**Background**
A trading firm supplies greeting robots to hotels, restaurants and showrooms, and loads its own software and menus. It needs a humanoid reception robot on wheels, with a slim figure, a moving head and a large portrait display at its front. The robot drives up to a guest, turns its head to him, speaks, shows a page and leads the way. It isn't asked to handle objects.

**Goals**
- Drive at 0.5 m/s or more on tile and short carpet, up ramps of 1 in 12 and over sills of 8 mm.
- Turn the head at least 40° each way, and nod at least 12° each way.
- Show an upright touch picture of at least 27 inches, readable by a standing guest.
- Work eight hours on one charge, at an average draw of 120 W.
- Notice a person in its path and stop.

**Constraints**
- 100 robots a year.
- Height 1.35 to 1.7 m; at most 650 mm wide and 750 mm long, everything included.
- At most 55 kg, for two people to lift.
- It must not tip under a guest's push of 50 N on the screen, or at a height of 1.2 m from any side.
- When power is lost it stops within 0.25 m and holds itself on the ramp. One person can then push it away without tools.
- A 24 V system, to suit the buyer's chargers.
- The display mounts on VESA 100 (four M4 on a 100 mm square), so that it can be exchanged.
- Battery and fuses can be reached with the robot standing.
- Indoors and dry. Routes are fixed, and floors may be marked.
- The maker is a robot builder with its own machining, sheet-metal, assembly and electronics shops. Suppliers nearby cast, forge, mould, form, print and coat metals and plastics.

---

**What a lobby does to a slim figure**

A narrow body with a large screen before it wants to fall forward. At about 50 kg it weighs 488 N. A ramp of 1 in 12 asks 488/12 = 41 N of drive. A push of 50 N at 1.2 m is a moment of 60 N m, and that sets the wheel positions. Eight hours at 120 W are 960 Wh.

**A mast inside, shells outside**

The shells could carry the load, but then every joint between them would be structural and the display would hang on a plastic wall. I put a steel mast, 40 x 40 x 2, on a 4 mm steel chassis plate, and let the shells only cover it. The display weighs about 9 kg, 221 mm ahead of the mast: 19.5 N m. A push of 50 N from behind at 1.2 m brings the moment at the lower cable port to 68 N m. The 24 mm hole there leaves a section modulus of about 2,120 mm³, so the stress is 32 MPa in S235, and at the hole's edge up to three times that, 96 MPa, against a yield of 235 MPa.

The 6.3 kg battery lies low behind the mast as a counterweight.

**Arms that don't move**

Driven arms would add motors high up, and a display 442 mm wide blocks their way. No handling is asked. Each arm is therefore one bent steel tube in sintered covers, with its palm behind the display on foam.

**Six wheels on a floor that isn't flat**

Two driven wheels steer by their difference in speed; the body needs other wheels to stand on. A 100 mm castor with 35 mm of trail sweeps a radius of 85 mm, so at worst its contact lies 120 mm inside the skin. An omni wheel doesn't swivel and can stand 50 mm from it. I take omni wheels: 100 mm in the front lobes and 75 mm behind, 383 mm apart.

Six rigid wheels would leave the driven ones hanging at the foot of a ramp, by 138 x 245/383/12 = 7.4 mm. Both gearmotors therefore ride on one welded swing frame, pivoted on the front wheels' axis. It drops 7.5 mm and rises 9.9 mm at the wheels before rubber buffers stop it. Two springs of 105 N, 59 mm behind the pivot, put 90 N on the drive wheels, and the weight of frame, drives and wheels brings that to about 159 N. The frame trails, so pulling presses the wheels down harder.

**Driving and stopping**

Each 60 W motor gives 0.191 N m. Through 40:1 at 80% that is 6 N m, or 75 N at a 160 mm wheel and 150 N for both. A 10 mm step takes an estimated 129 N, and a grip of 129/(159 + 129 x 50/138) = 0.63. At 75 rpm the speed is 0.63 m/s. The gearhead's own bearings carry the wheel: 80 N at rest; on the step (159 + 47)/2 = 103 N upright and 65 N of pull, 122 N together, 32 mm from the flange, for which the gearhead's maker must rate them.

Spring-applied brakes of 0.25 N m hold 10 N m at each wheel, so the tyre's grip is the limit. Holding 41 N on the ramp needs a grip of 0.28 facing downhill. A lever under the rear lobe frees both brakes by Bowden cables.

**A head that turns and bows**

The head weighs about 1.2 kg. Turning is about a vertical axis, so only inertia counts: about 0.015 kg m² brought to 45°/s in 0.2 s takes 0.06 N m. A NEMA 17 stepper through 20:72 teeth is rated at 1.1 N m there. Two 25 x 37 mm bearings carry a hollow shaft, and the head's leads pass through its 14 mm bore.

Nodding lifts weight. With the head 15° back its centre lies about 33 mm behind the axis: 11.8 N x 33 mm = 0.39 N m, against 1.7 N m rated. A belt would let the head drop without power. I use a steel worm and a bronze wheel of 30 teeth, whose 4° lead angle should lock. That is to be tested greased and on the move; if it creeps, the motor must stay on at rest. A ring in the wheel slips at 3 N m, so beyond that a hand on the head loads the stops and not the teeth.

**Hanging the screen**

The display leans back 18°, which faces it to eyes at 1.55 m from about two metres away. Its case and rear box are folded from 2 mm aluminium, and the rear box also takes the computer's heat. The VESA holes take a welded bracket with two hooked cheeks. These drop 10 mm onto four loosened M8 bolts, so nobody has to hold 9 kg while finding a thread. Weight and a 50 N push on the lower edge make 42 N m. Over bolts 44 mm apart on two sides, that is about 480 N a bolt.

**Shells for a hundred robots a year**

Injection moulds for shells half a metre wide aren't justified at this number. The base, leg column, torso and head are rotomoulded in PA6, 3 to 4 mm thick: closed, hollow shapes, whose openings are routed afterwards. Lobe caps and flank covers are thermoformed ABS, open on one side so that they leave the form. Small covers and frames are sintered PA12, which needs no tool. Structural plates are laser-cut, and shafts, hubs and gear blanks are turned.

**Power, leads and senses**

The pack holds 25.9 V x 40 Ah = 1,036 Wh. The stop button, the release lever's switch or the charger's plug drops a latching relay, which cuts the drives and applies the brakes. The button sits in the torso's back at 970 mm, by a standing person's hand; in the rear lobe, at 161 mm, one would have to stoop for it. The wall is spot-faced on both sides for its bezel and nut, and its lead runs down behind the mast to the power board. Three leads climb inside the mast to a board behind a back hatch, where head and display plug in. The display's leads run down the right arm.

Free navigation would need sensing all round. Since routes are fixed, a reader follows a magnetic strip, and a lidar and two ultrasonic sensors watch the way ahead.

**Putting it together, and getting back in**

The chassis is filled first: drives, battery tray, boards, mast with its leads. Base and leg shells are lowered over the mast, then battery and caps go in. The waist bar and the neck follow, then torso, stop button, head, display, flanks and arms.

Two screws free a cap. Behind the rear one the battery slides out, which opens the way up to the power board's fuses. The left cap gives the 12 V fuses. For a drive or a tyre, the robot must be laid on its back.

**Check against the brief**

- Speed: met by calculation, 0.63 m/s on tile against 0.5; the omni wheels' drag on short carpet is to be tested.
- Ramp and 8 mm sill: the motors' force suffices, but an 8 mm sill takes a grip of 114/(159 + 114 x 50/138) = 0.57, which polished tile may not give. The droop has only 0.1 mm to spare at the ramp's foot, less than buffers and tyres vary, so the new swing frame must drop further. To be tested; slipping would call for softer tyres.
- Head: met, 45° and 15° each way, against 40° and 12°.
- Picture: met, 394 x 664 mm, 30 inches against 27.
- Eight hours: 1,036/120 = 8.6 h when new. The 120 W is to be tested, and an aged pack will fall short. A question for the buyer: must an aged pack still last the eight hours? At 80% it would need 960/0.8 = 1,200 Wh when new, and a larger bay.
- VESA 100: met, four M4 on a 100 mm square. 24 V system: drawn, but open until the buyer says whether his chargers suit it; they must suit a seven-cell lithium pack (29.4 V) and stay under the 5 A charging fuse.
- Seeing a person and stopping: straight ahead, to be tested; in a turn and at a stair, **missed**. There is no bumper and no side, rear or drop sensor, so the robot drives forward only. It still turns, and may come to a stair: bumpers round the skirt and along the display's lower edge, whose corners swing out furthest, and a drop sensor before each front wheel, looking further ahead than the stopping distance, must trip the stop relay. To be worked out are how far the bumpers must give before the robot stands, how they pass the caps' seams and the lidar's slot, and where the drop sensors see the floor past the skirt. The display's bumper can share the stop button's lead.
- Size: met as drawn, 1,525 mm high, about 562 wide and 660 long, from the key to the display's lower edge. Longer lobes and bumpers must keep within 650 and 750.
- Mass: met as drawn, against 55 kg. The nominal figure is 45 kg; the pieces add up to about 50 kg, which I use for every load. The 5 kg left must cover the longer lobes, bumpers, sensors and any larger battery; the sum is to be done again with them.
- Push on the screen: no wheel should lift below about 65 N pushed level at its top edge, or 75 N square to it. To be tested.
- Push at 1.2 m: about 57 N sideways, but only 45 N from behind. **Missed.** The sprung wheels' load doesn't steady the body, which leans from 37 N. Front wheels about 25 mm further forward would cure it with a tenth to spare (10 N x 1,200 mm/488 N = 25 mm), but the lobes have no room; I kept the smaller skirt. The front lobes must grow to take the wheels those 25 mm forward, and the swing frame must then drop at least 9 mm, since a ramp's foot takes 163 x 245/408/12 = 8.2 mm; the push is to be tested from every side. The lobes' seams, arches, caps and frames have to be worked out anew with them.
- Stop on power loss: about 0.15 m estimated on the level (at a grip of 0.6 the tyres brake with 78 N: 50 x 0.63²/2/78 = 0.13 m, plus the brakes' delay), but nearly twice that, 0.3 m, down the ramp at full speed, which is too far. Down ramps, announced by marks beside the strip, the control board therefore keeps to 0.5 m/s, which gives 0.3 x (0.5/0.63)² = 0.19 m; to be tested. Holding on the ramp: met by calculation. Release without tools: met, by the lever; the effort of pushing the robot against its 40:1 gearheads is to be tested.
- Battery and fuses with the robot standing: met.
- 100 a year: met by the processes chosen; not costed.
- Indoors and dry: no seals are drawn, and none are needed.

Two changes are still missing from the model below, and hold up its release: the longer front lobes with their swing frame, and the bumpers with the drop sensors. The larger battery isn't drawn either, and waits for the buyer's answer.

design.py (build123d, millimetres) builds the pieces and their assembly, and ends with product, the parts list, where each made piece names the folder of its shop programs. Its other words: bodies: what moves as one, the first standing still; joins: how the copies of a body hold; joints: a tree, each at 0 in the pose drawn; stops: copies that meet at the end of a range; couples: gears, screws, belts and cables; rolls: how it runs on the floor; springs: their two ends; cables: drawn only; order: each copy with the way it comes from, and how far; show: about six seconds of the product at work; along: threaded on before the wire is fixed; carries: the load of its use; yearly: how many are made in a year; spec: the ratings, loads, sizes and flows of such a product; drives: what moves each axis. Part 1 of 4:

FILE: design.py
"""Reception robot with a portrait display. It faces +y; its right hand is at +x."""

import math
from bisect import bisect
from functools import cache

from build123d import *


SPINE_Y = 22  # the mast, the neck and the arm tubes stand in this plane
WALL, GLUE = 3, 0.2
CLEAR, PITCH = {3: 3.4, 4: 4.5, 5: 5.5, 6: 6.6, 8: 9}, {3: 0.5, 4: 0.7, 5: 0.8, 6: 1, 8: 1.25}  # ISO 273 holes and ISO 261 threads

BASE_Y, BASE_LOW, BASE_WIDEST, BASE_TOP, BASE_WALL = 3, 36, 88.5, 398, 4
RING_HALF, RING_TOP = (113, 105), 412
# The base at its widest: angle from +x, radius
BASE_PLAN = [(-90, 282), (-70, 265), (-48, 222), (-25, 200), (0, 234), (22, 302), (45, 339), (68, 310), (90, 276)]
# z, share of the way from the ring's outline to the plan, swell
BASE_ROWS = [(36, 0.91, -3), (60, 0.974, -1), (90, 1, 0), (125, 0.965, -1), (160, 0.865, -1), (200, 0.69, 0), (245, 0.45, 0), (295, 0.22, 0), (345, 0.07, 0), (398, 0, 0)]
REAR_SEAM, FRONT_SEAM, FRONT_SEAM_ANGLE, SEAM_GAP = 195, 248, 25, 1.5
# z, half width, back, front, fullness
LEG_ROWS = [(398, 113, -102, 108, 2), (412, 113, -102, 108, 2), (480, 113, -99, 110, 2.1), (560, 119, -100, 117, 2.15), (640, 134, -109, 126, 2.2), (710, 146, -116, 129, 2.25), (780, 146, -110, 121, 2.3)]
LEG_RIM = [(-152, 766), (-120, 743), (-90, 714), (-60, 680), (-30, 657), (0, 650), (30, 657), (60, 680), (90, 714), (120, 743), (152, 766)]
LEG_LIP, HIP_LIP = 5, 14
TORSO_LOW, TORSO_TOP, TORSO_WALL = 636, 1239, 3.5
TORSO_ROWS = [(636, 124, -101, 118, 2.2), (710, 137, -109, 122, 2.25), (770, 139, -105, 115, 2.3), (830, 123, -88, 100, 2.35), (890, 103, -74, 86, 2.4), (950, 96, -69, 82, 2.4),
              (1020, 103, -73, 90, 2.45), (1090, 121, -83, 106, 2.5), (1150, 137, -86, 112, 2.5), (1198, 140, -73, 103, 2.6), (1225, 123, -53, 89, 2.6), (1239, 88, -29, 73, 2.6)]
FLANK_LOW, FLANK_TOP, FLANK_WALL = 798, 1116, 2.5
FLANK_EDGE = [(112, 790), (85, 832), (67, 889), (60, 947), (64, 1026), (76, 1075), (92, 1103), (122, 1122)]
HATCH_W, HATCH_LOW, HATCH_TOP, HATCH_GAP, HATCH_LEDGE = 112, 1016, 1192, 0.8, 8
# z, x, half width, back, front
ARM_ROWS = [(922, 174, 30, 1, 61), (990, 172, 33, -2, 60), (1060, 168, 41, -10, 60), (1120, 162, 49, -20, 64), (1170, 158, 51, -22, 67), (1205, 151, 43, -15, 62), (1222, 145, 30, -3, 51), (1230, 141, 16, 9, 38)]
SHOULDER_LIP, SHOULDER_LIP_LOW = (2.5, 5), 1050  # the bead round an arm's root: height, width
ARM_X, ELBOW_Y, ELBOW_Z, ELBOW_R, ELBOW_TOP, ELBOW_FRONT, CROOK_R, PALM, PALM_T = 174, 31, 872, 30, 922, 55, 5, 158, 6
FOREARM = [(30, ELBOW_FRONT), (29, 82), (31, 104), (37, 122), (43, 141), (41, 152), (34, PALM)]  # radius, distance from the elbow
NECK_COVER = [(51, 0), (48, 6), (45, 19), (43, 42), (42.5, 59)]  # radius, height
HEAD_Y, HEAD_Z, HEAD_R, PEAK, PEAK_R, PEAK_TILT = 24, 1395, 121, 157, 5, 37
EAR_Y, EAR_Z, EAR_SIZE, EAR_OUT, BAND_W, BAND_LEAN = SPINE_Y, 1402, (78, 94), 134, 28, 5
EYE_APART, EYE_UP, EYE_HOLE, EYE_RIM, PUPIL = 27, 7, 40, 45, 20  # the first two in degrees
MOUTH_Z, MOUTH = 1342, (24, 5)
LEAN, DISPLAY_TOP, DISPLAY_W, DISPLAY_H, DISPLAY_T, SCREEN_SIZE = 18, (0, 148, 1200), 442, 706, 26, (394, 664)
BOX_W, BOX_TOP, BOX_LOW, BOX_T = 330, 196, 496, 24  # the display's rear box, measured down from the top edge
PLATE_W, PLATE_TOP, PLATE_LOW = 150, 207, 420
SPEAKER_HOLES, SPEAKER_HOLE, GRILLE_AT = [(0, 1), (21, 8), (41, 16)], 6, (48, 152)  # radius and count of each ring
SLOT_Z, SLOT, SLOT_R, WINDOW_T = 110, (100, 12), 4.5, 2
GAUGE_Z, GAUGE, GAUGE_CORNER, PANEL_HOLES = 196, (44, 20, 2.2), 4.5, {"key": (124, 12), "socket": (98, 16)}  # z, diameter
STOP_Z, STOP_D, STOP_SEAT_D, STOP_SEATS = 970, 22, 33, (0.5, 3.1)  # the last: how far bezel and nut lie under the torso's skin, on spot-faced flats
SONAR_Z, SONAR_TURN, SONAR_D, SONAR_DIP, PINHOLE_D, MIC_Z, MIC_D = 454, 20, 16, 12, 4, 1210, 12

# ---- Inside the shells
REAR_ARCH, FRONT_ARCH = (0, 108, 96), (63, 94, 90)  # along the seam, z, half width
FLOOR_OPENING = [(96, -215), (96, -186), (155, -96), (160, -29), (197, -29), (211, 30), (230, 80), (255, 92), (178, 255), (158, 246), (148, 259), (120, 265), (48, 260), (46, 241), (24, 241), (24, 256)]
SHELL_SCREWS = [(side * x, y) for side in (1, -1) for x, y in ((119, -168), (171, -50), (35, 251))]
CAP_PEGS = {"rear": [(-109, 70), (109, 70), (0, 213)], "front": [(-46, 84), (168, 84), (56, 193)]}
PEG_D, FRAME_T, LUG, LUG_OUT = 6, 11, (11, 20), (2, 6)  # a lug's diameter and height; its place beside the arch and beyond the seam
SPEAKER_AT, SPEAKER_CUT, SPEAKER_PCD, SPEAKER_RIM = (63, 140), 70, 86, 3
THROAT_D, RING_SCREW_R, ARCH_DEEP, OVERCUT = 130, 84, 6, 0.6
RING_NOTCH, RING_PORTS, LEG_THROAT = (32, 30), [(54, 10), (-54, 10)], (0, 10, 76)  # ways for the plugged tails of the mast's leads, and for the sonars' leads
BELLY_WINDOW, KEY_HOLE = (0, 887, 58, 102, 6.5), 25  # centre, size and corner; the holes for the key lie under the flanks
ROOF_HOLE, NECK_SCREW_R, ARM_PORT, WAIST_SINK = 80, 45, (48, 1158, 18), 9.1
NECK_OPENING, EAR_OPENING, HEAD_SCREW_Z, HEAD_NUT = (92, 104), (46, 56), 35, (5, 9)

# ---- Chassis
CHASSIS_T = 4
CHASSIS_LOW = BASE_LOW - CHASSIS_T
WHEEL_D, WHEEL_W, TRACK, AXLE_Y, GEARHEAD_RATIO = 160, 32, 356, 55, 40
AXLE_Z = WHEEL_D / 2
GEARHEAD_X, GEARHEAD, GEARHEAD_OFFSET, GEARHEAD_HOLES, DRIVE_SHAFT, KEY = 146, 80, 13, 66.5, 15, 5
FRONT_OMNI, REAR_OMNI, REAR_Y, OMNI_GAP, OMNI_HUB_D, ROLLERS = (100, 38), (75, 30), -190, 2, 14, 9  # diameter and width; a hub stands out of its wheel by the gap
ARM_T, PIVOT_Y, PIVOT_Z, PIVOT_D, BUSH_D, PIN_HEAD_T = 4, 193, FRONT_OMNI[0] / 2, 12, 14, 4
BLOCK, BLOCK_SCREWS, BLOCK_THREAD, BUSH_FLANGE = (36, 40, 30), 26, 14, 1
BLOCK_X = GEARHEAD_X - PIN_HEAD_T - BUSH_FLANGE - BLOCK[0] / 2
CROSS_Y, CROSS_Z, CROSS_W, TONGUE, SPRING_X, SPRING_SEAT, STUD_HOLE = 134, 52, 30, 16, 122, 40, 11  # the beam between the swing arms
SPRING_WIRE, SPRING_D, SPRING_COILS, SPRING_FREE, SPRING_FITTED = 2.5, 28, 8, 80, 45  # 3 N/mm, 105 N
DROOP_BUFFER, BUMP_BUFFER, SPRING_WASHER = (30, 16, 12), (20, 7.8, 40), (28, 9, 3)  # outside, bore, height
SPRING_LOW = CROSS_Z + ARM_T
SPRING_TOP = SPRING_LOW + SPRING_FITTED
HUB_R, HUB_FLANGE, HUB_PCD, HUB_SET_Z, THREAD_DEPTH = 16, (24, 30), 44, 15, 17
RELEASE_Y, RELEASE_CASE, RELEASE_EARS, RELEASE_LEVER, RELEASE_THROW = -185, (0, 14, 40, 56), (58, 28), (78, 10), 50  # the case and its ears, from the lever's spindle
BATTERY, BATTERY_Z, BATTERY_WAY, BATTERY_SOCKET, PAD, PAD_T, PAD_FREE = (164, 188, 100), 81, 3, (-50, 60), (36, 60), 3.5, 5
BATTERY_SCREWS = [(-22, -202), (22, -202)]
TRAY_T, TRAY_HALF, TRAY_FRONT, TRAY_HEEL, TRAY_REAR, TRAY_FOOT = 3, BATTERY[0] / 2 + 1, -26, -140, -212, 104  # its feet run from the front to the heel
TRAY_SCREWS = [(side * 96, y) for side in (1, -1) for y in (-36, -83, -130)]
STRAP_T, STRAP_Y, STRAP_W, STRAP_HOLES, STRAP_SCREW_Z, POWER_Y, POWER_Z = 2, -52, 44, 24, 60, -80, 231
MAST, MAST_WALL, MAST_R, MAST_TOP, FOOT_T, SHOE_T = 40, 2, 3, 1105, 6, 10
SLEEVE_D, SLEEVE_HALF, SLEEVE_LEAD, SLEEVE_THREAD = 16, MAST / 2 + 3.5, 1.5, 20
MAST_LOW, MAST_BACK = BASE_LOW + FOOT_T + SHOE_T, SPINE_Y - MAST / 2
BATTERY_Y = MAST_BACK - PAD_T - BATTERY[1] / 2
FOOT_BOLTS = [(x, y) for x in (-33, 33) for y in (-10, 78)]
MAST_BOLTS = [(x, y) for x in (-10, 10) for y in (-11, 31)]
MAST_PORTS, MAST_PORT_D = [(235, 1), (1000, -1)], 24  # z, front or rear wall
DISPLAY_BOLTS, WAIST_Z, WAIST_BOLTS, POST_BOLTS = (866, 910), 950, (941, 959), (1050, 1085)
DECK_Z, DECK_T, DECK_POST_D, DECK_POST_THREAD, DECK_POSTS = 156, 2, 12, 12, [(side * x, y) for side in (1, -1) for x, y in ((50, 108), (60, 215))]
BOARD, BOARD_HOLES, BOARD_R, BOARD_T, STANDOFF, CONTROL_AT = (120, 80), (110, 70), 3, 1.6, 10, (72, 94)
POWER_BOARD, POWER_HOLES, FUSE_BOARD, FUSE_HOLES, FUSE_AT = (150, 80), (140, 70), (70, 56), (60, 46), (-100, 176)
CHEST_BOARD, CHEST_HOLES, CHEST_PLATE, CHEST_Z = (80, 64), (70, 54), (86, 70), 1068
CONVERTER_AT, CONVERTER_HOLES, AMPLIFIER_AT, AMPLIFIER_HOLES, FAN_AT, FAN_HOLES = (-97, 80), 72, (92, 176), 56, (0, 171), 50
DRIVER_AT, DRIVER_HOLES, LIDAR_Y, LIDAR_HOLES, READER_Y, READER_HOLES = (50, 180), 86, 234, 30, 141, 150
PORT_AT, PORT_D = (0, 106), 25  # through deck and chassis; the grommets' bore of 22 passes every plug
# Plugs, from the middle of their board
POWER_PLUGS = {"battery": (-55, -31), "charger": (-31, -32), "key": (-13, -33), "gauge": (1, -33), "stop": (-28, 33), "release": (35, -33), "converter": (-56, 32), "control": (48, 33),
               "left driver": (-1, 33), "right driver": (21, 33), "left brake": (70, 22), "right brake": (70, 12)}
FUSE_PLUGS = {"converter": (0, -21), "display": (-16, 17), "amplifier": (0, 17), "fan": (16, 17)}
CONTROL_PLUGS = {"supply": (-52, -17), "left driver": (-53, 4), "lidar": (-53, 20), "right driver": (53, -17), "reader": (53, 0), "audio": (53, 17), "left sonar": (-18, -34), "right sonar": (0, -34),
                 "data": (-39, 33), "head": (-4, 34)}
CHEST_PLUGS = {"supply": (22, -24), "head": (0, -24), "data": (-21, -24), "display supply": (22, -6), "display data": (-18, -9), "microphone": (-32, -9),
               "turn motor": (20, 24), "turn switch": (28, 11), "nod motor": (2, 24), "nod switch": (-11, 24), "eyes": (-22, 24)}

# ---- Shoulders and neck
POST, POST_LOW, BEAM, BEAM_HALF, SHOULDER_Z = 35, 1030, 25, 84, 1132
TUBE_D, TUBE_WALL, TUBE_BEND, TUBE_START, TUBE_END = 20, 1.5, 40, 14, 150
STUB_SCREWS, ARM_SCREWS, SHOULDER_SCREW_Z, FOREARM_SCREW = (26, 42), (965, 1060), 1176, 108
BEAM_BACK = SPINE_Y - TUBE_D / 2 - MAST_WALL  # the screws draw the arm tubes against the beam's rear wall
NECK_BRIDGE_Z, NECK_BRIDGE_HALF, BRIDGE_T, MOTOR_PLATE_SCREWS, MOTOR_WINDOW, DRIVER_WAY = 1197, 52, 4, [(-31, -8), (31, -8)], 39, 7
HOUSING_D, HOUSING_LOW, HOUSING_TOP, HOUSING_SCREW_R, STOP_PIN_Z = 44, -23, 4, 26.5, 7.5  # heights from the neck bridge
MODULE, PINION_TEETH, TURN_TEETH, WORM_TEETH, BACKLASH, WORM_BACKLASH, WORM_D = 1, 20, 72, 30, 0.1, 0.06, 14
TURN_RANGE, TURN_STOP, NOD_RANGE, NOD_STOP, NOD_STOP_R, STOP_HEAD = 45, 50, 15, 18, 18, 7  # the stops are heads of M4 cap screws
GEAR_Z, GEAR_W, FLANGE_Z = 1210, 8, 1232
FLANGE_SCREWS, GEAR_SCREWS, HEAD_WAY = [(x, y) for x in (-9, 9) for y in (-18, 18)], [(-19.5, 0), (19.5, 0)], {3: 5.8, 4: 7.5}  # holes that a cap screw's head passes
TURN_MOTOR_Y = SPINE_Y - MODULE * (PINION_TEETH + TURN_TEETH) / 2
FORK, FORK_WALL, FORK_Y, NOD_Y, NOD_Z = (40, 80), 4, (-10, 46), 30, 1290
FORK_PORT, MOTOR_PILOT = (0, 1, 14), 22
WORM_Y = NOD_Y - (MODULE * WORM_TEETH + WORM_D) / 2
WORM_LEAD = math.pi * MODULE
LEAD_ANGLE = math.degrees(math.atan(MODULE / WORM_D))
NEMA17, NEMA14 = (42.3, 31, 40, 24), (35.2, 26, 34, 18)  # face, hole square, length, shaft
NOD_PIN_D, NOD_FLATS, LEG_X, LEG_T, SHIM_T, BLOCK_SCREW_Z, STRUT_SCREWS = 8, 6, 22, 3, 2, 1368, (-7, 7)
HALL_X, NOD_HALL_X, NOD_HALL_Y, MAGNET_R, MAGNET, MAGNET_POCKET, MAGNET_SEAT = 39, -3, 36, 25, (6, 3), (6.3, 3), (6.1, 5)
NECK_BEARING, NOD_BEARING, WORM_BEARING = (25, 37, 7), (8, 16, 5), (5, 11, 5)  # 6805, 688 and 685: bore, outside, width
SEAT_PLAY, LEAD_IN, RIVET_NUT_D = 0.02, 0.5, 7  # the outer rings are bonded in their seats
MOTOR_SHAFT, STOP_PIN, SHAFT_FLANGE, NOD_PIN_THREAD, HEAD_BLOCK, SLIP_RING = 5, (5, 24), 21, 9, (25, 50), (9, 12)
HEAD_SOCKET, HEAD_SOCKET_Z, HEAD_PLUG = (9, 8, 18), 1376, (7, 6, 10)

# ---- Inside the display
SHEET_T, BEZEL_T, GLASS_T, NOTCH = 2, 2, 3, 4.3
PLUGS = {"Supply": (36, (5.5, 5.5), (9, 9)), "Data": (80, (11, 5), (14, 9)), "Camera": (108, (12, 4.5), (16, 8))}  # x, tongue, body; the camera's is USB-A
PLUG_IN, PLUG_OUT, CLIP_Z = 9, 30, -38
CLIPS = [(PLUGS["Supply"][0], 556), (PLUGS["Data"][0], 556), (0, 120), (-180, 470)]
PANEL_SCREWS = [(x, y) for x in (-204, 204) for down in (16, 118) for y in (down, DISPLAY_H - down)]
PANEL_SCREW_HOLE = 5  # wide for M4: it takes up the scatter of the panel's threads, which lie far apart
BOX_SCREWS = [(x, y) for x in (-140, -46, 46, 140) for y in (BOX_TOP - 14,)] + [(x, BOX_LOW + 14) for x in (-140, 10)]
VESA = [(x, y) for x in (-50, 50) for y in (305, 405)]  # VESA 100, M4
COMPUTER_X, COMPUTER, COMPUTER_HOLES, SCALER_X, SCALER, SCALER_HOLES = 95, (100, 146), (90, 136), -12, (110, 80), (100, 44)
TOUCH_AT, TOUCH_HOLES, UNIT_STANDOFF = (-100, 380), 42, 8
SPREADER, HEAT_PAD_T, HEAT_PAD_FREE, VENTS = (60, 50), 3.2, 4, [(-120, 400), (-120, 260), (120, 260)]
PANEL_PORT, PORT_SLOT, AERIAL_X, SMA = (-100, 440), (84, 112, 10), 152, 6.35  # the slot's middle, width and height
CHEEK_X, CHEEK_T, CHEEK_Z, HOOK_DROP, HOOK_W, HOOK_MOUTH = SLEEVE_HALF + 0.5, 3, (842, 923), 10, 9, 15

# Turned pieces: outside and bore as (radius, z), from the lowest z up
HUB = [(15.5, 7), (HUB_R, 7.5), (HUB_R, HUB_FLANGE[0]), (28.5, HUB_FLANGE[0]), (29, 24.5), (29, HUB_FLANGE[1]), (12.98, HUB_FLANGE[1]), (12.98, 33.5), (12.5, 34)], [(8, 7), (7.5, 7.5), (7.5, 33.5), (8, 34)]
PIN_GRIP = PIN_HEAD_T + 2 * BUSH_FLANGE + BLOCK[0]
PIVOT_PIN = [(5.5, -PIN_GRIP - 5), (5.98, -PIN_GRIP - 4.5), (5.98, -PIN_HEAD_T), (11.5, -PIN_HEAD_T), (12, 0.5 - PIN_HEAD_T), (12, -0.5), (11.5, 0)], []
PIVOT_GROOVE = (9, -PIN_GRIP - 1.35, 1.15)  # DIN 6799 9: diameter, z, width
MAST_SLEEVE = [(SLEEVE_D / 2 - SLEEVE_LEAD, -SLEEVE_HALF), (SLEEVE_D / 2, SLEEVE_LEAD - SLEEVE_HALF), (SLEEVE_D / 2, SLEEVE_HALF - SLEEVE_LEAD), (SLEEVE_D / 2 - SLEEVE_LEAD, SLEEVE_HALF)]
SEAT_R = (NECK_BEARING[1] + SEAT_PLAY) / 2
HOUSING = ([(21.5, HOUSING_LOW), (HOUSING_D / 2, HOUSING_LOW + 0.5), (HOUSING_D / 2, 0), (30.5, 0), (31, 0.5), (31, 3.5), (30.5, HOUSING_TOP)],
           [(19, HOUSING_LOW), (SEAT_R, HOUSING_LOW + 0.5), (SEAT_R, HOUSING_LOW + 7), (16.5, HOUSING_LOW + 7), (16.5, HOUSING_TOP - 7), (SEAT_R, HOUSING_TOP - 7), (SEAT_R, 3.5), (19, HOUSING_TOP)])
# The upper bearing is pressed on, k5, before the shaft goes in; the lower journal slides into its ring
NECK_SHAFT = ([(12, -28), (12.49, -27.5), (12.49, -4), (12.505, -3.5), (12.505, 4), (14, 4), (14, SHAFT_FLANGE), (23.5, SHAFT_FLANGE), (24, 21.5), (24, 34.5), (23.5, 35)],
              [(8, -28), (7, -27), (7, 34), (8, 35)])
NECK_GROOVE = (23.9, HOUSING_LOW - 1.3, 1.3)  # DIN 471 25
TURN_GEAR = [(MODULE * (TURN_TEETH / 2 + 1), 0), (MODULE * (TURN_TEETH / 2 + 1), GEAR_W)], [(14.5, 0), (14.05, 0.5), (14.05, GEAR_W - 0.5), (14.5, GEAR_W)]
PINION = [(7.5, -8), (8, -7.5), (8, 0), (MODULE * (PINION_TEETH / 2 + 1), 0), (MODULE * (PINION_TEETH / 2 + 1), 10)], [(2.5, -8), (2.5, 10)]
WORM = [(2.2, -57), (2.49, -56.7), (2.49, -52), (3.25, -52), (3.25, -51), (5.5, -48.5), (5.5, -8), (8, -8), (8, 8), (5.5, 8), (5.5, 18.5), (5, 19)], []
WORM_BORE, WORM_SET_Z = 17, 14
WORM_WHEEL = ([(5.25, -14.95), (5.25, -14), (8, -14), (8, -4), (MODULE * (WORM_TEETH / 2 + 1), -4), (MODULE * (WORM_TEETH / 2 + 1), 4), (8, 4), (8, 14), (5.25, 14), (5.25, 14.95)],
              [(4.025, -14.95), (4.025, 2), (SLIP_RING[0] / 2, 2), (SLIP_RING[0] / 2, 14.95)])
NOD_PIN = [(3.7, -24.8), (4.004, -24.5), (4.004, 24.5), (3.7, 24.8)], []  # k5
LENS_RIM, LENS_RISE = -3, 2.5
LENS, LENS_R = [(12, -10), (12, -8), (PUPIL / 2, -8), (PUPIL / 2, LENS_RIM), (0, LENS_RIM + LENS_RISE)], (PUPIL ** 2 / 4 + LENS_RISE ** 2) / (2 * LENS_RISE)
EYE_BOARD_D, EYE_BOARD_Z, EYE_SCREWS, EYE_PLUG = 38, -17, 30, 12

X, Y, Z = Vector(1, 0, 0), Vector(0, 1, 0), Vector(0, 0, 1)
SIDES, CENTRE = (1, -1), [(0, 0)]
LOW = (Align.CENTER, Align.CENTER, Align.MIN)
HIGH = (Align.CENTER, Align.CENTER, Align.MAX)
LOBES = [(-90, REAR_SEAM), (FRONT_SEAM_ANGLE, FRONT_SEAM), (180 - FRONT_SEAM_ANGLE, FRONT_SEAM)]
FORWARD = Vector(0, math.cos(math.radians(LEAN)), math.sin(math.radians(LEAN)))
DISPLAY = Plane(DISPLAY_TOP, x_dir=X, z_dir=FORWARD)  # its y runs down the screen


# ---------------------------------------------------------------- Ways of modelling

def at(point, way=Z, x_dir=None):
    """A place whose z points that way."""
    way = Vector(way).normalized()
    return Plane(Vector(point), x_dir=x_dir or (X if abs(way.Z) > 0.99 else Z.cross(way)), z_dir=way).location


def across(side, x, y, z):
    """A place on the right (1) or left (-1), whose z points outward and whose y points up."""
    return at((side * x, y, z), side * X)


def rod(point, way, d, length):
    return Solid.make_cylinder(d / 2, length, Plane(at(point, way)))


def square(x, y=None):
    return [(a * x / 2, b * (y or x) / 2) for a in SIDES for b in SIDES]


def circle_of(radius, *angles):
    return [(radius * math.cos(math.radians(a)), radius * math.sin(math.radians(a))) for a in angles]


def rounded(x, y, w, h, r):
    with BuildSketch() as outline, Locations((x, y)):
        RectangleRounded(w, h, r)
    return outline.sketch


def discs(d, points):
    with BuildSketch() as holes, Locations(*points):
        Circle(d / 2)
    return holes.sketch


def slot(w, h):
    with BuildSketch() as outline:
        SlotOverall(max(w, h), min(w, h), rotation=90 * (h > w))
    return outline.sketch


def turned(outside, bore=()):
    with BuildPart() as piece:
        with BuildSketch(Plane.XZ):
            Polygon(*(bore or [(0, outside[0][1]), (0, outside[-1][1])])[::-1], *outside, align=None)
        revolve(axis=Axis.Z)
    return piece.part


def strip(points, t):
    """The section of a sheet t thick whose middle runs through the points, with bends of inner radius t."""
    points = [Vector(p) for p in points]
    ways = [(b - a).normalized() for a, b in zip(points, points[1:])]
    lefts = [Z.cross(way) * t / 2 for way in ways]
    shifts = [lefts[0], *((a + b) / (1 + u.dot(v)) for a, b, u, v in zip(lefts, lefts[1:], ways, ways[1:])), lefts[-1]]
    with BuildSketch() as section:
        Polygon(*(p - s for p, s in zip(points, shifts)), *[p + s for p, s in zip(points, shifts)][::-1], align=None)
        for point, shift, a, b in zip(points[1:], shifts[1:], ways, ways[1:]):
            inner = shift * math.copysign(1, a.cross(b).Z)
            fillet(section.vertices().sort_by_distance(point + inner)[0], t)
            fillet(section.vertices().sort_by_distance(point - inner)[0], 2 * t)
    return section.sketch


def gear_outline(teeth, backlash=BACKLASH):
    """Involute teeth of 20 degrees, the first on +x."""
    pitch = MODULE * teeth / 2
    base, root, tip = pitch * math.cos(math.radians(20)), pitch - 1.25 * MODULE, pitch + MODULE
    roll = lambda r: math.tan(a := math.acos(min(base / r, 1))) - a
    half = lambda r: (math.pi * MODULE / 2 - backlash) / (2 * pitch) + roll(pitch) - roll(r)
    radii = [root + (tip - root) * k / 5 for k in range(6)]
    point = lambda r, a: (r * math.cos(a), r * math.sin(a), 0)
    edges = []
    for k in range(teeth):
        a, b = 2 * math.pi * k / teeth, 2 * math.pi * (k + 1) / teeth
        edges += [Edge.make_spline([point(r, a - half(r)) for r in radii]), Edge.make_three_point_arc(point(tip, a - half(tip)), point(tip, a), point(tip, a + half(tip))),
                  Edge.make_spline([point(r, a + half(r)) for r in radii[::-1]]), Edge.make_three_point_arc(point(root, a + half(root)), point(root, (a + b) / 2), point(root, b - half(root)))]
    return Face(Wire(edges))


def smooth(knots, rows, level_ends=False):
    """A cubic spline through rows of numbers at the knots: gives the row at any place between them."""
    count, steps = len(knots), [b - a for a, b in zip(knots, knots[1:])]
    rates = [[(v - u) / h for u, v in zip(a, b)] for a, b, h in zip(rows, rows[1:], steps)]
    slopes = [[0.0] * len(rows[0]) for _ in knots]
    for _ in range(60):
        for k in range(1, count - 1):
            g, h = steps[k - 1], steps[k]
            slopes[k] = [(h * (3 * p - a) + g * (3 * q - b)) / (2 * (g + h)) for p, q, a, b in zip(rates[k - 1], rates[k], slopes[k - 1], slopes[k + 1])]
        if not level_ends:
            slopes[0] = [(3 * p - b) / 2 for p, b in zip(rates[0], slopes[1])]
            slopes[-1] = [(3 * p - a) / 2 for p, a in zip(rates[-1], slopes[-2])]

    def row(s):
        k = min(max(bisect(knots, s) - 1, 0), count - 2)
        t, h = (s - knots[k]) / steps[k], steps[k]
        return [(1 + 2 * t) * (1 - t) ** 2 * a + t * (1 - t) ** 2 * h * p + t * t * (3 - 2 * t) * b + t * t * (t - 1) * h * q for a, b, p, q in zip(rows[k], rows[k + 1], slopes[k], slopes[k + 1])]
    return row


def loop(points):
    return Wire([Edge.make_spline(points, periodic=True, parameters=list(range(len(points) + 1)))])


def oval_point(row, turn):
    """A point of a level section (z, x, half width, back, front, fullness); fullness 2 is an ellipse, more is squarer."""
    (z, x, half, back, front, full), c, s = row, math.cos(math.radians(turn)), math.sin(math.radians(turn))
    r = (abs(c) ** full + abs(s) ** full) ** (-1 / full)
    return Vector(x + half * r * c, (back + front + (front - back) * r * s) / 2, z)


class Column:
    """An upright body that flows through level sections."""

    def __init__(self, rows, step):
        knots = [0]
        for a, b in zip(rows, rows[1:]):
            knots.append(knots[-1] + math.dist((a[0], a[2]), (b[0], b[2])))
        self.path, self.length, self.step = smooth(knots, rows), knots[-1], step

    def row(self, s, inset):
        (z, x, half, back, front, full), (dz, _, dh, db, df, _) = self.path(s), [b - a for a, b in zip(self.path(s - 0.5), self.path(s + 0.5))]
        sink = math.sin(math.atan2(-(dh + (df - db) / 2) / 2, dz))
        side, rear, fore = (inset * (math.hypot(dz, d) + d * sink) / dz for d in (dh, -db, df))
        return z - inset * sink, x, half - side, back + rear, front - fore, full

    def find(self, z, inset):
        a, b = -20, self.length + 6
        for _ in range(50):
            a, b = ((a + b) / 2, b) if self.row((a + b) / 2, inset)[0] < z else (a, (a + b) / 2)
        return a

    def point(self, z, turn, inset=0):
        return oval_point(self.row(self.find(z, inset), inset), turn)

    def outline(self, z, inset):
        return loop([self.point(z, 360 * (k + 3.5) / 28, inset) for k in range(28)])

    @cache
    def body(self, inset, low, high):
        """The solid between two heights, a wall inside the skin."""
        first, last = self.find(low, inset), self.find(high, inset)
        count = max(round((last - first) / self.step), 3)
        rows = [self.row(first + (last - first) * k / count, inset) for k in range(count + 1)]
        return Solid.make_loft([loop([oval_point(row, 360 * (k + 3.5) / 28) for k in range(28)]) for row in rows])


LEGS = Column([(row[0], 0, *row[1:]) for row in LEG_ROWS], 26)
TORSO = Column([(row[0], 0, *row[1:]) for row in TORSO_ROWS], 20)
UPPER_ARM = Column([(*row, 2) for row in ARM_ROWS], 16)
base_plan = smooth([a for a, _ in BASE_PLAN], [[r] for _, r in BASE_PLAN], level_ends=True)
base_share = smooth([row[0] for row in BASE_ROWS], [row[1:] for row in BASE_ROWS])
leg_rim = smooth([x for x, _ in LEG_RIM], [[z] for _, z in LEG_RIM])


def base_radius(z, angle, inset=0):
    """From the base's upright axis to its skin, less a wall."""
    if inset:
        r = base_radius(z, angle)
        rise, turn = base_radius(z + 0.5, angle) - base_radius(z - 0.5, angle), math.degrees(base_radius(z, angle + 0.5) - base_radius(z, angle - 0.5)) / r
        return r - inset * math.hypot(1, rise, turn)
    t = math.asin(math.sin(math.radians(angle)))
    ring, (share, swell) = 1 / math.hypot(math.cos(t) / RING_HALF[0], math.sin(t) / RING_HALF[1]), base_share(z)
    return ring + share * (base_plan(math.degrees(t))[0] - ring) + swell


def base_point(z, angle, inset=0):
    r = base_radius(z, angle, inset)
    return Vector(r * math.cos(math.radians(angle)), BASE_Y + r * math.sin(math.radians(angle)), z)


def base_outline(z, inset):
    return loop([base_point(z, -26 + 7.5 * k, inset) for k in range(48)])


@cache
def base_body(inset, low, high):
    count = round((high - low) / 18)
    return Solid.make_loft([base_outline(low + (high - low) * k / count, inset) for k in range(count + 1)])


def on_skin(point, z, turn):
    """The place on a skin point(z, turn) whose z is square to it."""
    return at(point(z, turn), (point(z, turn + 0.1) - point(z, turn - 0.1)).cross(point(z + 0.5, turn) - point(z - 0.5, turn)))


def seam(lobe, shift=0):
    """The upright plane that cuts a cap off the base: its z points out of the lobe, its y up."""
    angle, distance = LOBES[lobe]
    out = X.rotate(Axis.Z, angle)
    return Plane(at(Y * BASE_Y + out * (distance + shift), out))


@cache
def base_middle(inset):
    body = base_body(inset, BASE_LOW + inset, BASE_TOP - inset)
    for lobe in range(3):
        body = body.split(seam(lobe, -inset), Keep.BOTTOM)
    return body


def lobe_body(lobe, inset, shift, low=BASE_LOW):
    """What lies beyond a seam, in the seam's coordinates."""
    return base_body(inset, low, 290).split(seam(lobe, shift), Keep.TOP).transform_shape(seam(lobe).forward_transform)


def arch(x, top, half):
    with BuildSketch() as outline, Locations((x, top)):
        Rectangle(2 * half, top - BASE_LOW + 12, align=(Align.CENTER, Align.MAX))
        Circle(half)
    return outline.sketch


def floor_opening():
    with BuildSketch() as outline:
        Polygon(*FLOOR_OPENING, *[(-x, y) for x, y in FLOOR_OPENING[::-1]], align=None)
        fillet(outline.vertices(), 5)
    return outline.sketch


def above_rim(drop):
    """All that lies over the leg column's saddle-shaped rim, or over a face so far inside it."""
    xs = range(-152, 153, 19)
    points = [Vector(x, leg_rim(x)[0]) + Vector(leg_rim(x + 0.5)[0] - leg_rim(x - 0.5)[0], -1).normalized() * drop for x in xs]
    with BuildPart() as room:
        with BuildSketch(Plane.XZ):
            with BuildLine():
                Spline(points)
                Polyline(points[-1], (points[-1].X, 800), (points[0].X, 800), points[0])
            make_face()
        extrude(amount=150, both=True)
    return room.part


def leg_mouth():
    """In plan, the opening that takes the hips."""
    points = []
    for k in range(36):
        z = LEG_RIM[2][1]
        for _ in range(6):
            z = leg_rim(LEGS.point(z, 10 * k + 5).X)[0]
        points.append(LEGS.point(z, 10 * k + 5, LEG_LIP) - Z * z)
    return loop(points)


def flank_side():
    """Seen from behind, all that lies outside a flank's edge."""
    with BuildSketch(Plane.XZ) as outline:
        with BuildLine():
            Spline(FLANK_EDGE)
            Polyline(FLANK_EDGE[-1], (150, FLANK_EDGE[-1][1]), (150, FLANK_EDGE[0][1]), FLANK_EDGE[0])
        make_face()
    return outline.sketch


def hatch_outline(more):
    return Plane.XZ * rounded(0, (HATCH_LOW + HATCH_TOP) / 2, HATCH_W + 2 * more, HATCH_TOP - HATCH_LOW + 2 * more, max(8 + more, 3))


@cache
def head_ball(inset):
    """The head about its centre: a ball drawn out to a peak."""
    r, tip, touch = HEAD_R - inset, PEAK_R - inset, math.degrees(math.asin((HEAD_R - PEAK_R) / PEAK))
    with BuildPart() as ball:
        with BuildSketch(Plane.XZ):
            with BuildLine():
                round_part, peak = CenterArc((0, 0), r, -90, 90 + touch), CenterArc((0, PEAK), tip, touch, 90 - touch)
                Line(round_part @ 1, peak @ 0)
                Line(peak @ 1, round_part @ 0)
            make_face()
        revolve(axis=Axis.Z)
    return ball.part.solid().rotate(Axis.Z, -70).rotate(Axis.X, PEAK_TILT)


def eye(side):
    """An eye's place on the head, about the head's centre."""
    way = Y.rotate(Axis.X, EYE_UP).rotate(Axis.Z, -side * EYE_APART)
    return at(way * HEAD_R, way)


EAR = Vector(0, EAR_Y - HEAD_Y, EAR_Z - HEAD_Z)  # the ears' axis, about the head's centre
SONARS = [on_skin(LEGS.point, SONAR_Z, 90 - side * SONAR_TURN) for side in SIDES]
PINHOLE, MICROPHONE, STOP = on_skin(LEGS.point, SONAR_Z, 90), on_skin(TORSO.point, MIC_Z, 90), on_skin(TORSO.point, STOP_Z, -90)
PANEL = {name: on_skin(base_point, z, -90) for name, (z, _) in {**PANEL_HOLES, "gauge": (GAUGE_Z, 0)}.items()}
HATCH_MAGNETS = [Vector(0, TORSO.point(z, -90).Y + 9, z) for z in (HATCH_LOW + 7, HATCH_TOP - 7)]
WAIST_SCREW, COVER_SCREWS = TORSO.point(WAIST_Z, 0), circle_of(NECK_SCREW_R, 215, 325)


# ---------------------------------------------------------------- Shells

def base_holes():
    """The base shell's drilled holes: place (z points out of the wall) and diameter."""
    holes = [(at((x, y, BASE_LOW), -Z), RIVET_NUT_D) for x, y in SHELL_SCREWS]
    holes += [(Pos(x, BASE_Y + y, BASE_TOP), 4.5) for x, y in circle_of(RING_SCREW_R, 0, 90, 180, 270)]
    return holes + [(place, PEG_D + 1) for place in on_seams(CAP_PEGS["front"], CAP_PEGS["rear"])]


def on_seams(front, rear=()):
    return [seam(0).location * Pos(x, z) for x, z in rear] + [seam(lobe).location * Pos(side * x, z) for lobe, side in ((1, 1), (2, -1)) for x, z in front]


SPEAKER_SCREWS = [(SPEAKER_AT[0] + x, SPEAKER_AT[1] + z) for x, z in circle_of(SPEAKER_PCD / 2, 45, 135, 225, 315)]


def drilled(holes, depth=8):
    return [Solid.make_cylinder(d / 2, depth + 3, Plane(place * Pos(0, 0, -depth))) for place, d in holes]


def front_arch(side):
    return arch(side * FRONT_ARCH[0], *FRONT_ARCH[1:])


def rear_arch():
    """Squared out at the top, so that the battery slides through."""
    with BuildSketch() as outline:
        add([arch(*REAR_ARCH), rounded(0, BATTERY_Z + BATTERY[2] / 2, BATTERY[0] + 2 * BATTERY_WAY, BATTERY[2] + 2 * BATTERY_WAY, 5)])
    return outline.sketch


def lidar_slot():
    return Plane.XZ.offset(-260) * rounded(0, SLOT_Z, SLOT[0], SLOT[1] + 2 * GLUE, SLOT_R)


def make_base_shell():
    with BuildPart() as shell:
        add(base_middle(0))
        add(base_middle(BASE_WALL), mode=Mode.SUBTRACT)
        extrude(Plane.XY.offset(BASE_LOW - 1) * floor_opening(), BASE_WALL + OVERCUT + 1, mode=Mode.SUBTRACT)
        add(rod((0, BASE_Y, BASE_TOP - 6), Z, THROAT_D, 8), mode=Mode.SUBTRACT)
        extrude(seam(0, -ARCH_DEEP) * rear_arch(), 8, mode=Mode.SUBTRACT)
        for lobe, side in ((1, 1), (2, -1)):
            extrude(seam(lobe, -ARCH_DEEP) * front_arch(side), 8, mode=Mode.SUBTRACT)
        extrude(lidar_slot(), -40, mode=Mode.SUBTRACT)
        add(drilled(base_holes(), 6), mode=Mode.SUBTRACT)
    return shell.part


WINDOW_MIDDLE, WINDOW_END = (base_point(SLOT_Z, 90 - turn, 1 + WINDOW_T) for turn in (0, 10))
WINDOW_R = round((WINDOW_END - WINDOW_MIDDLE).length ** 2 / (2 * (WINDOW_END - WINDOW_MIDDLE).Y))  # of its rear face; the base is hollow between the lobes
WINDOW_HALF = math.degrees(math.asin((SLOT[0] / 2 - GLUE) / WINDOW_R))


def make_lidar_window():
    """About the centre of its curve. Bent from sheet, so that the beam passes the cast faces; it fills the slot."""
    with BuildPart() as window:
        with BuildSketch(Plane.YZ.rotated((0, 0, -WINDOW_HALF))), Locations((WINDOW_T / 2 - WINDOW_R, 0)):
            Rectangle(WINDOW_T, SLOT[1])
        revolve(axis=Axis.Z, revolution_arc=2 * WINDOW_HALF)
        fillet(window.edges().group_by(SortBy.LENGTH)[0], SLOT_R)
    return window.part


def grille(side):
    """The speaker holes of a front cap, in the seam's coordinates."""
    skin = lobe_body(1 if side > 0 else 2, 0, 0).faces().sort_by(SortBy.AREA)[-1]
    strike = lambda origin, way: at(*min(skin.find_intersection_points(Axis(origin, way)), key=lambda hit: (hit[0] - origin).length))
    centre = Plane(strike(Vector(side * GRILLE_AT[0], GRILLE_AT[1], 50), Z))
    centre = Plane(centre.origin, x_dir=Y.cross(centre.z_dir), z_dir=centre.z_dir)
    spots = [spot for r, count in SPEAKER_HOLES for spot in circle_of(r, *(360 * k / count for k in range(count)))]
    return [(strike(centre.from_local_coords(spot), centre.z_dir), SPEAKER_HOLE) for spot in spots]


def panel_holes():
    return [(seam(0).location.inverse() * PANEL[name], d) for name, (_, d) in PANEL_HOLES.items()]


def cap_plug(lobe):
    return lobe_body(lobe, WALL, -5, BASE_LOW - 8)


def cap(lobe, holes):
    with BuildPart() as piece:
        add(lobe_body(lobe, 0, SEAM_GAP, BASE_LOW + 0.5))
        add(cap_plug(lobe), mode=Mode.SUBTRACT)
        add(drilled(holes), mode=Mode.SUBTRACT)
    return piece.part


def make_rear_cap():
    with BuildPart() as piece:
        add(cap(0, panel_holes()))
        extrude(seam(0).location.inverse() * PANEL["gauge"] * rounded(0, 0, *GAUGE), 10, both=True, mode=Mode.SUBTRACT)
    return piece.part


@cache
def make_right_cap():
    return cap(1, grille(1))


def make_left_cap():
    return mirror(make_right_cap(), Plane.YZ)


def lug_screws(x, _, half):
    return [(x + side * (half + LUG_OUT[0]), BASE_LOW) for side in SIDES]


LUG_SCREWS = [(place * Pos(0, 0, LUG_OUT[1])).position for place in on_seams(lug_screws(*FRONT_ARCH), lug_screws(*REAR_ARCH))]


def cap_frame(lobe, opening, pegs):
    """Bonded into a cap's rim. Three pegs enter the base shell, and two lugs are screwed to the chassis from below"""
    with BuildPart() as frame:
        add(lobe_body(lobe, WALL + GLUE, 0, BASE_LOW + 6))
        split(bisect_by=Plane.XY.offset(FRAME_T), keep=Keep.BOTTOM)
        extrude(arch(*opening), 20, both=True, mode=Mode.SUBTRACT)
        for x, low in lug_screws(*opening):
            add(rod((x, low, LUG_OUT[1]), Y, *LUG))
            add(rod((x, low, LUG_OUT[1]), Y, 5, 9), mode=Mode.SUBTRACT)
        with Locations(*pegs):
            add(turned([(PEG_D / 2 - 1, -8), (PEG_D / 2, -6), (PEG_D / 2, 1)]))
    return frame.part


def make_rear_cap_frame():
    return cap_frame(0, REAR_ARCH, CAP_PEGS["rear"])


@cache
def make_right_cap_frame():
    """Its web, above the front wheel, carries the speaker, which comes off with the cap."""
    with BuildPart() as frame:
        add(cap_frame(1, FRONT_ARCH, CAP_PEGS["front"]))
        with BuildSketch():
            with Locations(FRONT_ARCH[:2]):
                Circle(FRONT_ARCH[2] + 2)
            split(bisect_by=Plane.XZ.offset(-FRONT_OMNI[0] - OMNI_GAP), keep=Keep.BOTTOM)
            add(discs(SPEAKER_CUT, [SPEAKER_AT]), mode=Mode.SUBTRACT)
        extrude(amount=WALL)
        extrude(discs(9, SPEAKER_SCREWS), FRAME_T)
        extrude(discs(2.8, SPEAKER_SCREWS), FRAME_T, mode=Mode.SUBTRACT)
    return frame.part


def make_left_cap_frame():
    return mirror(make_right_cap_frame(), Plane.YZ)


def make_ring():
    """The grey band, with a web that steadies the shells on the mast's corners. Its notches pass the sleeves, the upper grommet and the leads' tails"""
    height = RING_TOP - BASE_TOP
    with BuildPart() as ring:
        with BuildSketch(), Locations((0, BASE_Y)):
            Ellipse(*RING_HALF)
        extrude(amount=height)
        with BuildSketch(Plane.XY.offset(WALL)), Locations((0, BASE_Y)):
            Ellipse(*(half - WALL for half in RING_HALF))
            with PolarLocations(RING_SCREW_R, 8):
                Circle(6, mode=Mode.SUBTRACT)
        extrude(amount=height, mode=Mode.SUBTRACT)
        with BuildSketch():
            add([rounded(0, SPINE_Y, MAST + 2, MAST + 2, 3), rounded(0, SPINE_Y, 2 * SLEEVE_HALF + 5, SLEEVE_D + 8, 2), rounded(0, MAST_BACK, RING_NOTCH[0], 2 * RING_NOTCH[1], 8)])
            with Locations(*RING_PORTS):
                Circle(16)
            with Locations((0, BASE_Y)), PolarLocations(RING_SCREW_R, 8):
                Circle(1.7)
        extrude(amount=height, mode=Mode.SUBTRACT)
    return ring.part


def leg_holes():
    holes = [(at((x, BASE_Y + y, RING_TOP), -Z), 4.5) for x, y in circle_of(RING_SCREW_R, 45, 135, 225, 315)]
    return holes + [(place, SONAR_D) for place in SONARS] + [(PINHOLE, PINHOLE_D)] + [(at((*place, RING_TOP), -Z), d) for place, d in ((LEG_THROAT[:2], LEG_THROAT[2]), *((port, 20) for port in RING_PORTS))]


@cache
def leg_body(inset):
    return LEGS.body(inset, RING_TOP + inset, LEG_ROWS[-1][0]).cut(above_rim(0.87 * inset))


def make_leg_column():
    with BuildPart() as shell:
        add(leg_body(0))
        add(leg_body(WALL), mode=Mode.SUBTRACT)
        add(Solid.extrude(Face(leg_mouth()).moved(Pos(0, 0, 630)), Z * 160) & above_rim(WALL + 1.5), mode=Mode.SUBTRACT)
        add(drilled(leg_holes(), 6), mode=Mode.SUBTRACT)
    return shell.part


def torso_holes():
    holes = [(Pos(x, SPINE_Y + y, TORSO_TOP), 3.2) for x, y in COVER_SCREWS] + [(MICROPHONE, MIC_D), (STOP, STOP_D)]
    for side in SIDES:
        holes += [(across(side, 136, SPINE_Y, SHOULDER_Z), TUBE_D + 1), (across(side, 138, *ARM_PORT[:2]), ARM_PORT[2])]
        holes += [(across(side, TORSO.point(z - KEY_HOLE / 2, 0).X, SPINE_Y, z), KEY_HOLE) for z in DISPLAY_BOLTS]
    return holes


def torso_body(inset):
    return TORSO.body(inset, TORSO_LOW + inset, TORSO_TOP - inset)


def make_torso():
    with BuildPart() as shell:
        add(torso_body(0))
        add(torso_body(TORSO_WALL), mode=Mode.SUBTRACT)
        extrude(Face(TORSO.outline(TORSO_LOW, HIP_LIP)), 6, both=True, mode=Mode.SUBTRACT)
        extrude(hatch_outline(0), 120, mode=Mode.SUBTRACT)
        extrude(Plane.XZ * rounded(*BELLY_WINDOW), -120, mode=Mode.SUBTRACT)
        add(drilled([(Pos(0, SPINE_Y, TORSO_TOP), ROOF_HOLE), *torso_holes()], 16), mode=Mode.SUBTRACT)
        add(drilled([(place, STOP_SEAT_D) for place in (STOP_AT, STOP_NUT_AT)], 0), mode=Mode.SUBTRACT)  # flats for the stop button and its nut
        for side in SIDES:
            with Locations(across(side, WAIST_SCREW.X + 1, WAIST_SCREW.Y, WAIST_Z)):
                CounterSinkHole(CLEAR[4] / 2, WAIST_SINK / 2 + 1, 9, 90)
    return shell.part


@cache
def make_right_flank():
    """A cover over the holes through which the display is bolted on."""
    with BuildPart() as cover:
        add(TORSO.body(-GLUE - FLANK_WALL, FLANK_LOW, FLANK_TOP))
        add(TORSO.body(-GLUE, FLANK_LOW - 10, FLANK_TOP + 10), mode=Mode.SUBTRACT)
        extrude(flank_side(), 150, both=True, mode=Mode.INTERSECT)
    return cover.part


def make_left_flank():
    return mirror(make_right_flank(), Plane.YZ)


def back_patch(outer, inner, more):
    """A patch of the back between two depths under the skin, so much larger than the hatch's opening."""
    with BuildPart() as patch:
        extrude(hatch_outline(more), 120)
        add(TORSO.body(outer, HATCH_LOW - 20, HATCH_TOP + 18), mode=Mode.INTERSECT)
        add(TORSO.body(inner, HATCH_LOW - 20, HATCH_TOP + 18), mode=Mode.SUBTRACT)
    return patch.part


def make_hatch():
    """Two pairs of magnets hold it; a blade in the gap levers it off"""
    with BuildPart() as hatch:
        add(back_patch(0, TORSO_WALL - 0.1, -HATCH_GAP))
        add([rod(point, -Y, 9, 7) for point in HATCH_MAGNETS])
        add([rod(point, -Y, *MAGNET_POCKET) for point in HATCH_MAGNETS], mode=Mode.SUBTRACT)
    return hatch.part


def make_hatch_frame():
    """The ledge behind the hatch, with a cup for each magnet"""
    with BuildPart() as frame:
        add(back_patch(TORSO_WALL + GLUE, TORSO_WALL + GLUE + WALL, HATCH_LEDGE))
        extrude(hatch_outline(-6), 120, mode=Mode.SUBTRACT)
        add([rod(point - Y * 3, Y, 14, 8) for point in HATCH_MAGNETS])
        add([cut for point in HATCH_MAGNETS for cut in (rod(point, -Y, 9.6, 12), rod(point, Y, *MAGNET_POCKET))], mode=Mode.SUBTRACT)
    return frame.part


def make_waist_bar():
    """Holds the torso at its narrowest; the wall rides down over its bevelled ends and gives as it must"""
    with BuildPart() as bar:
        with BuildSketch(Plane.XY.offset(WAIST_Z - 16)):
            with Locations((0, MAST_BACK + 2)):
                Rectangle(200, 24)
            add(rounded(0, SPINE_Y, MAST + 0.6, MAST, 2), mode=Mode.SUBTRACT)
            with Locations((-50, MAST_BACK - 4), (50, MAST_BACK - 4)):
                Rectangle(48, 24, mode=Mode.SUBTRACT)
        extrude(amount=32)
        extrude(Face(TORSO.outline(WAIST_Z, TORSO_WALL + 0.3)), 20, both=True, mode=Mode.INTERSECT)
        for side in SIDES:
            split(bisect_by=Plane((side * (WAIST_SCREW.X - TORSO_WALL), 0, WAIST_Z + 6), z_dir=Z.rotate(Axis.Y, side * 72)), keep=Keep.BOTTOM)
        add([rod((0, MAST_BACK, z), -Y, 5.5, 12) for z in WAIST_BOLTS], mode=Mode.SUBTRACT)
        add([rod((side * 80, WAIST_SCREW.Y, WAIST_Z), side * X, 5, 20) for side in SIDES], mode=Mode.SUBTRACT)
    return bar.part


# ---------------------------------------------------------------- Arms

TUBE_CORNER = Vector(ARM_X, SPINE_Y, ELBOW_Z - (ELBOW_Y - SPINE_Y) * math.tan(math.radians(LEAN)))
ELBOW = Vector(ARM_X, ELBOW_Y, ELBOW_Z)
TUBE_POINTS = [Vector(TUBE_START, SPINE_Y, SHOULDER_Z), Vector(ARM_X, SPINE_Y, SHOULDER_Z), TUBE_CORNER, ELBOW + FORWARD * TUBE_END]
UNDER = X.cross(FORWARD) * -1

def tube_holes():
    """Point on the tube's axis, direction, diameter, and whether both walls are drilled."""
    return ([(Vector(x, SPINE_Y, SHOULDER_Z), -Y, RIVET_NUT_D, False) for x in STUB_SCREWS] + [(Vector(ARM_X, SPINE_Y, z), X, 4.5, True) for z in ARM_SCREWS]
            + [(ELBOW + FORWARD * FOREARM_SCREW, UNDER, 3.3, False)])


@cache
def make_right_arm_tube():
    with BuildPart() as tube:
        with BuildLine():
            FilletPolyline(*TUBE_POINTS, radius=TUBE_BEND)
        with BuildSketch(at(TUBE_POINTS[0], X)):
            Circle(TUBE_D / 2)
            Circle(TUBE_D / 2 - TUBE_WALL, mode=Mode.SUBTRACT)
        sweep()
        add([rod(point + way * 12, -way, d, 24 if both else 12) for point, way, d, both in tube_holes()], mode=Mode.SUBTRACT)
    return tube.part


def make_left_arm_tube():
    return mirror(make_right_arm_tube(), Plane.YZ)


@cache
def upper_arm():
    """The whole upper arm with its bosses. It is split along the tube, and screwed from the side that faces the body"""
    top, clear = ARM_ROWS[-1][0], GLUE + FLANK_WALL + 0.5
    with BuildPart() as webs:
        add([rod((100, SPINE_Y, z), X, 13, 120) for z in ARM_SCREWS] + [rod((ARM_X, SPINE_Y, SHOULDER_SCREW_Z), X, 11, 50)])
        with Locations((ARM_X - 2, SPINE_Y, SHOULDER_SCREW_Z)):
            Box(4, 120, 16)
    with BuildPart() as shell:
        add(UPPER_ARM.body(0, ELBOW_TOP, top))
        add(UPPER_ARM.body(-SHOULDER_LIP[0], SHOULDER_LIP_LOW, top + 2) & TORSO.body(-clear - SHOULDER_LIP[1], SHOULDER_LIP_LOW - 10, TORSO_TOP + 4))
        add(UPPER_ARM.body(WALL, ELBOW_TOP - 2, top - WALL).cut(webs.part), mode=Mode.SUBTRACT)
        add(TORSO.body(-clear, SHOULDER_LIP_LOW - 10, TORSO_TOP), mode=Mode.SUBTRACT)
        add(rod((ARM_X, SPINE_Y, ARM_SCREWS[0] - 10), Z, TUBE_D + 0.1, 115), mode=Mode.SUBTRACT)
        for z in ARM_SCREWS:
            add([rod((ARM_X - 14, SPINE_Y, z), -X, 8.6, 50), rod((ARM_X, SPINE_Y, z), -X, 4.6, 15), rod((ARM_X, SPINE_Y, z), X, 3.4, 25.5)], mode=Mode.SUBTRACT)
        add([rod((ARM_X, SPINE_Y, SHOULDER_SCREW_Z), -X, 4.6, 5), rod((ARM_X, SPINE_Y, SHOULDER_SCREW_Z), X, 3.4, 15)], mode=Mode.SUBTRACT)
    return shell.part


def make_right_inner_arm():
    return split(upper_arm(), Plane.YZ.offset(ARM_X), Keep.BOTTOM)


def make_right_outer_arm():
    return split(upper_arm(), Plane.YZ.offset(ARM_X), Keep.TOP)


def make_left_inner_arm():
    return mirror(make_right_inner_arm(), Plane.YZ)


def make_left_outer_arm():
    return mirror(make_right_outer_arm(), Plane.YZ)


def elbow_body(r, more):
    with BuildPart() as body:
        with Locations(Rot(0, 90, 0)):
            Sphere(r)
        add([Solid.make_cylinder(r, ELBOW_TOP - ELBOW_Z + more, Plane.XY), Solid.make_cylinder(r, ELBOW_FRONT + more, Plane(at((0, 0, 0), FORWARD, X)))])
    return body.part


def crook():
    """The blend inside the elbow's bend."""
    with BuildPart() as blend:
        with BuildLine():
            FilletPolyline(Z * (ELBOW_TOP - ELBOW_Z - 1), (0, 0, 0), FORWARD * (ELBOW_FRONT - 1), radius=ELBOW_R + CROOK_R)
        with BuildSketch(Plane.XY.offset(ELBOW_TOP - ELBOW_Z - 1)):
            Circle(ELBOW_R - 0.3)
        sweep()
    return blend.part


@cache
def make_elbow_right_half():
    """About the elbow's centre. Its spigots are shut in by the upper arm and the forearm. Two halves go round the tube"""
    with BuildPart() as half:
        add([elbow_body(ELBOW_R, 0), crook()])
        add([rod(way * (end - 1), way, 2 * (ELBOW_R - WALL - 0.5), 8) for way, end in ((Z, ELBOW_TOP - ELBOW_Z), (FORWARD, ELBOW_FRONT))])
        add(elbow_body(ELBOW_R - WALL, -3), mode=Mode.SUBTRACT)
        add([rod(way * (end - 4), way, 2 * (ELBOW_R - 2 * WALL), 12) for way, end in ((Z, ELBOW_TOP - ELBOW_Z), (FORWARD, ELBOW_FRONT))], mode=Mode.SUBTRACT)
        split(bisect_by=Plane.YZ, keep=Keep.TOP)
    return half.part


def make_elbow_left_half():
    return mirror(make_elbow_right_half(), Plane.YZ)


def make_forearm():
    """Along z from the elbow's centre, y downward. It ends in a mitten, whose palm lies behind the display"""
    with BuildPart() as forearm:
        with BuildSketch(Plane.XZ):
            with BuildLine():
                outside = Spline(FOREARM)
                inside = Spline(*[(r - WALL, s) for r, s in FOREARM[:-2]], (FOREARM[-2][0] - 4.5, PALM - 6))
                Polyline(outside @ 1, (0, PALM), (0, PALM - 6), inside @ 1)
                Line(outside @ 0, inside @ 0)
            make_face()
        revolve(axis=Axis.Z)
        add([rod((0, 0, FOREARM_SCREW - 10), Z, TUBE_D + 7, PALM - FOREARM_SCREW + 6), rod((0, 0, FOREARM_SCREW), Y, 13, 30)])
        add([rod((0, 0, FOREARM_SCREW - 11), Z, TUBE_D + 0.6, TUBE_END - FOREARM_SCREW + 11.5), rod((0, 0, FOREARM_SCREW), Y, 4.6, 20), rod((0, 18, FOREARM_SCREW), Y, 8.6, 30)], mode=Mode.SUBTRACT)
        extrude(Plane.XZ.offset(-20) * rounded(0, 139, 22, 16, 7), -30, mode=Mode.SUBTRACT)  # the display's leads come out here
    return forearm.part


def make_palm_pad():
    """Foam, which the display squeezes by a third"""
    with BuildPart() as pad:
        Cylinder(FOREARM[-1][0] - 1, PALM_T, align=LOW)
    return pad.part


# ---------------------------------------------------------------- Neck cover, and the head about its own centre

def make_neck_cover():
    with BuildPart() as cover:
        with BuildSketch(Plane.XZ):
            with BuildLine():
                outside = Spline(NECK_COVER)
                Polyline(outside @ 1, (ROOF_HOLE / 2, NECK_COVER[-1][1]), (ROOF_HOLE / 2, 0), outside @ 0)
            make_face()
        revolve(axis=Axis.Z)
        add([rod((x, y, 0), Z, 2.3, 7) for x, y in COVER_SCREWS], mode=Mode.SUBTRACT)
    return cover.part


def neck_opening():
    return Pos(0, SPINE_Y - HEAD_Y, -HEAD_R - 5) * slot(*NECK_OPENING)


def ear_section(more):
    return Plane(EAR, x_dir=Y, z_dir=X) * slot(*(size + 2 * more for size in EAR_OPENING))


def mouth():
    return Plane.XZ * rounded(0, MOUTH_Z - HEAD_Z, *MOUTH, 2.2)


def head_screws(side):
    """Above and below an ear opening, square to the skin."""
    spots = [EAR + Z * up * HEAD_SCREW_Z for up in SIDES]
    return [at(point, point) for point in (spot + X * side * math.sqrt(HEAD_R ** 2 - spot.length ** 2) for spot in spots)]


HEAD_NUTS = [place for side in SIDES for place in head_screws(side)]


def make_head():
    with BuildPart() as head:
        add(head_ball(0))
        add(head_ball(WALL), mode=Mode.SUBTRACT)
        extrude(neck_opening(), 40, mode=Mode.SUBTRACT)
        extrude(ear_section(0), 130, both=True, mode=Mode.SUBTRACT)
        extrude(mouth(), -130, mode=Mode.SUBTRACT)
        add(drilled([(eye(side), EYE_HOLE) for side in SIDES] + [(place, HEAD_NUT[0]) for place in HEAD_NUTS]), mode=Mode.SUBTRACT)
    return head.part


LEG_OUT, CATCH_X = LEG_X + LEG_T, 108
STRUT_FOOT = LEG_OUT + SHIM_T
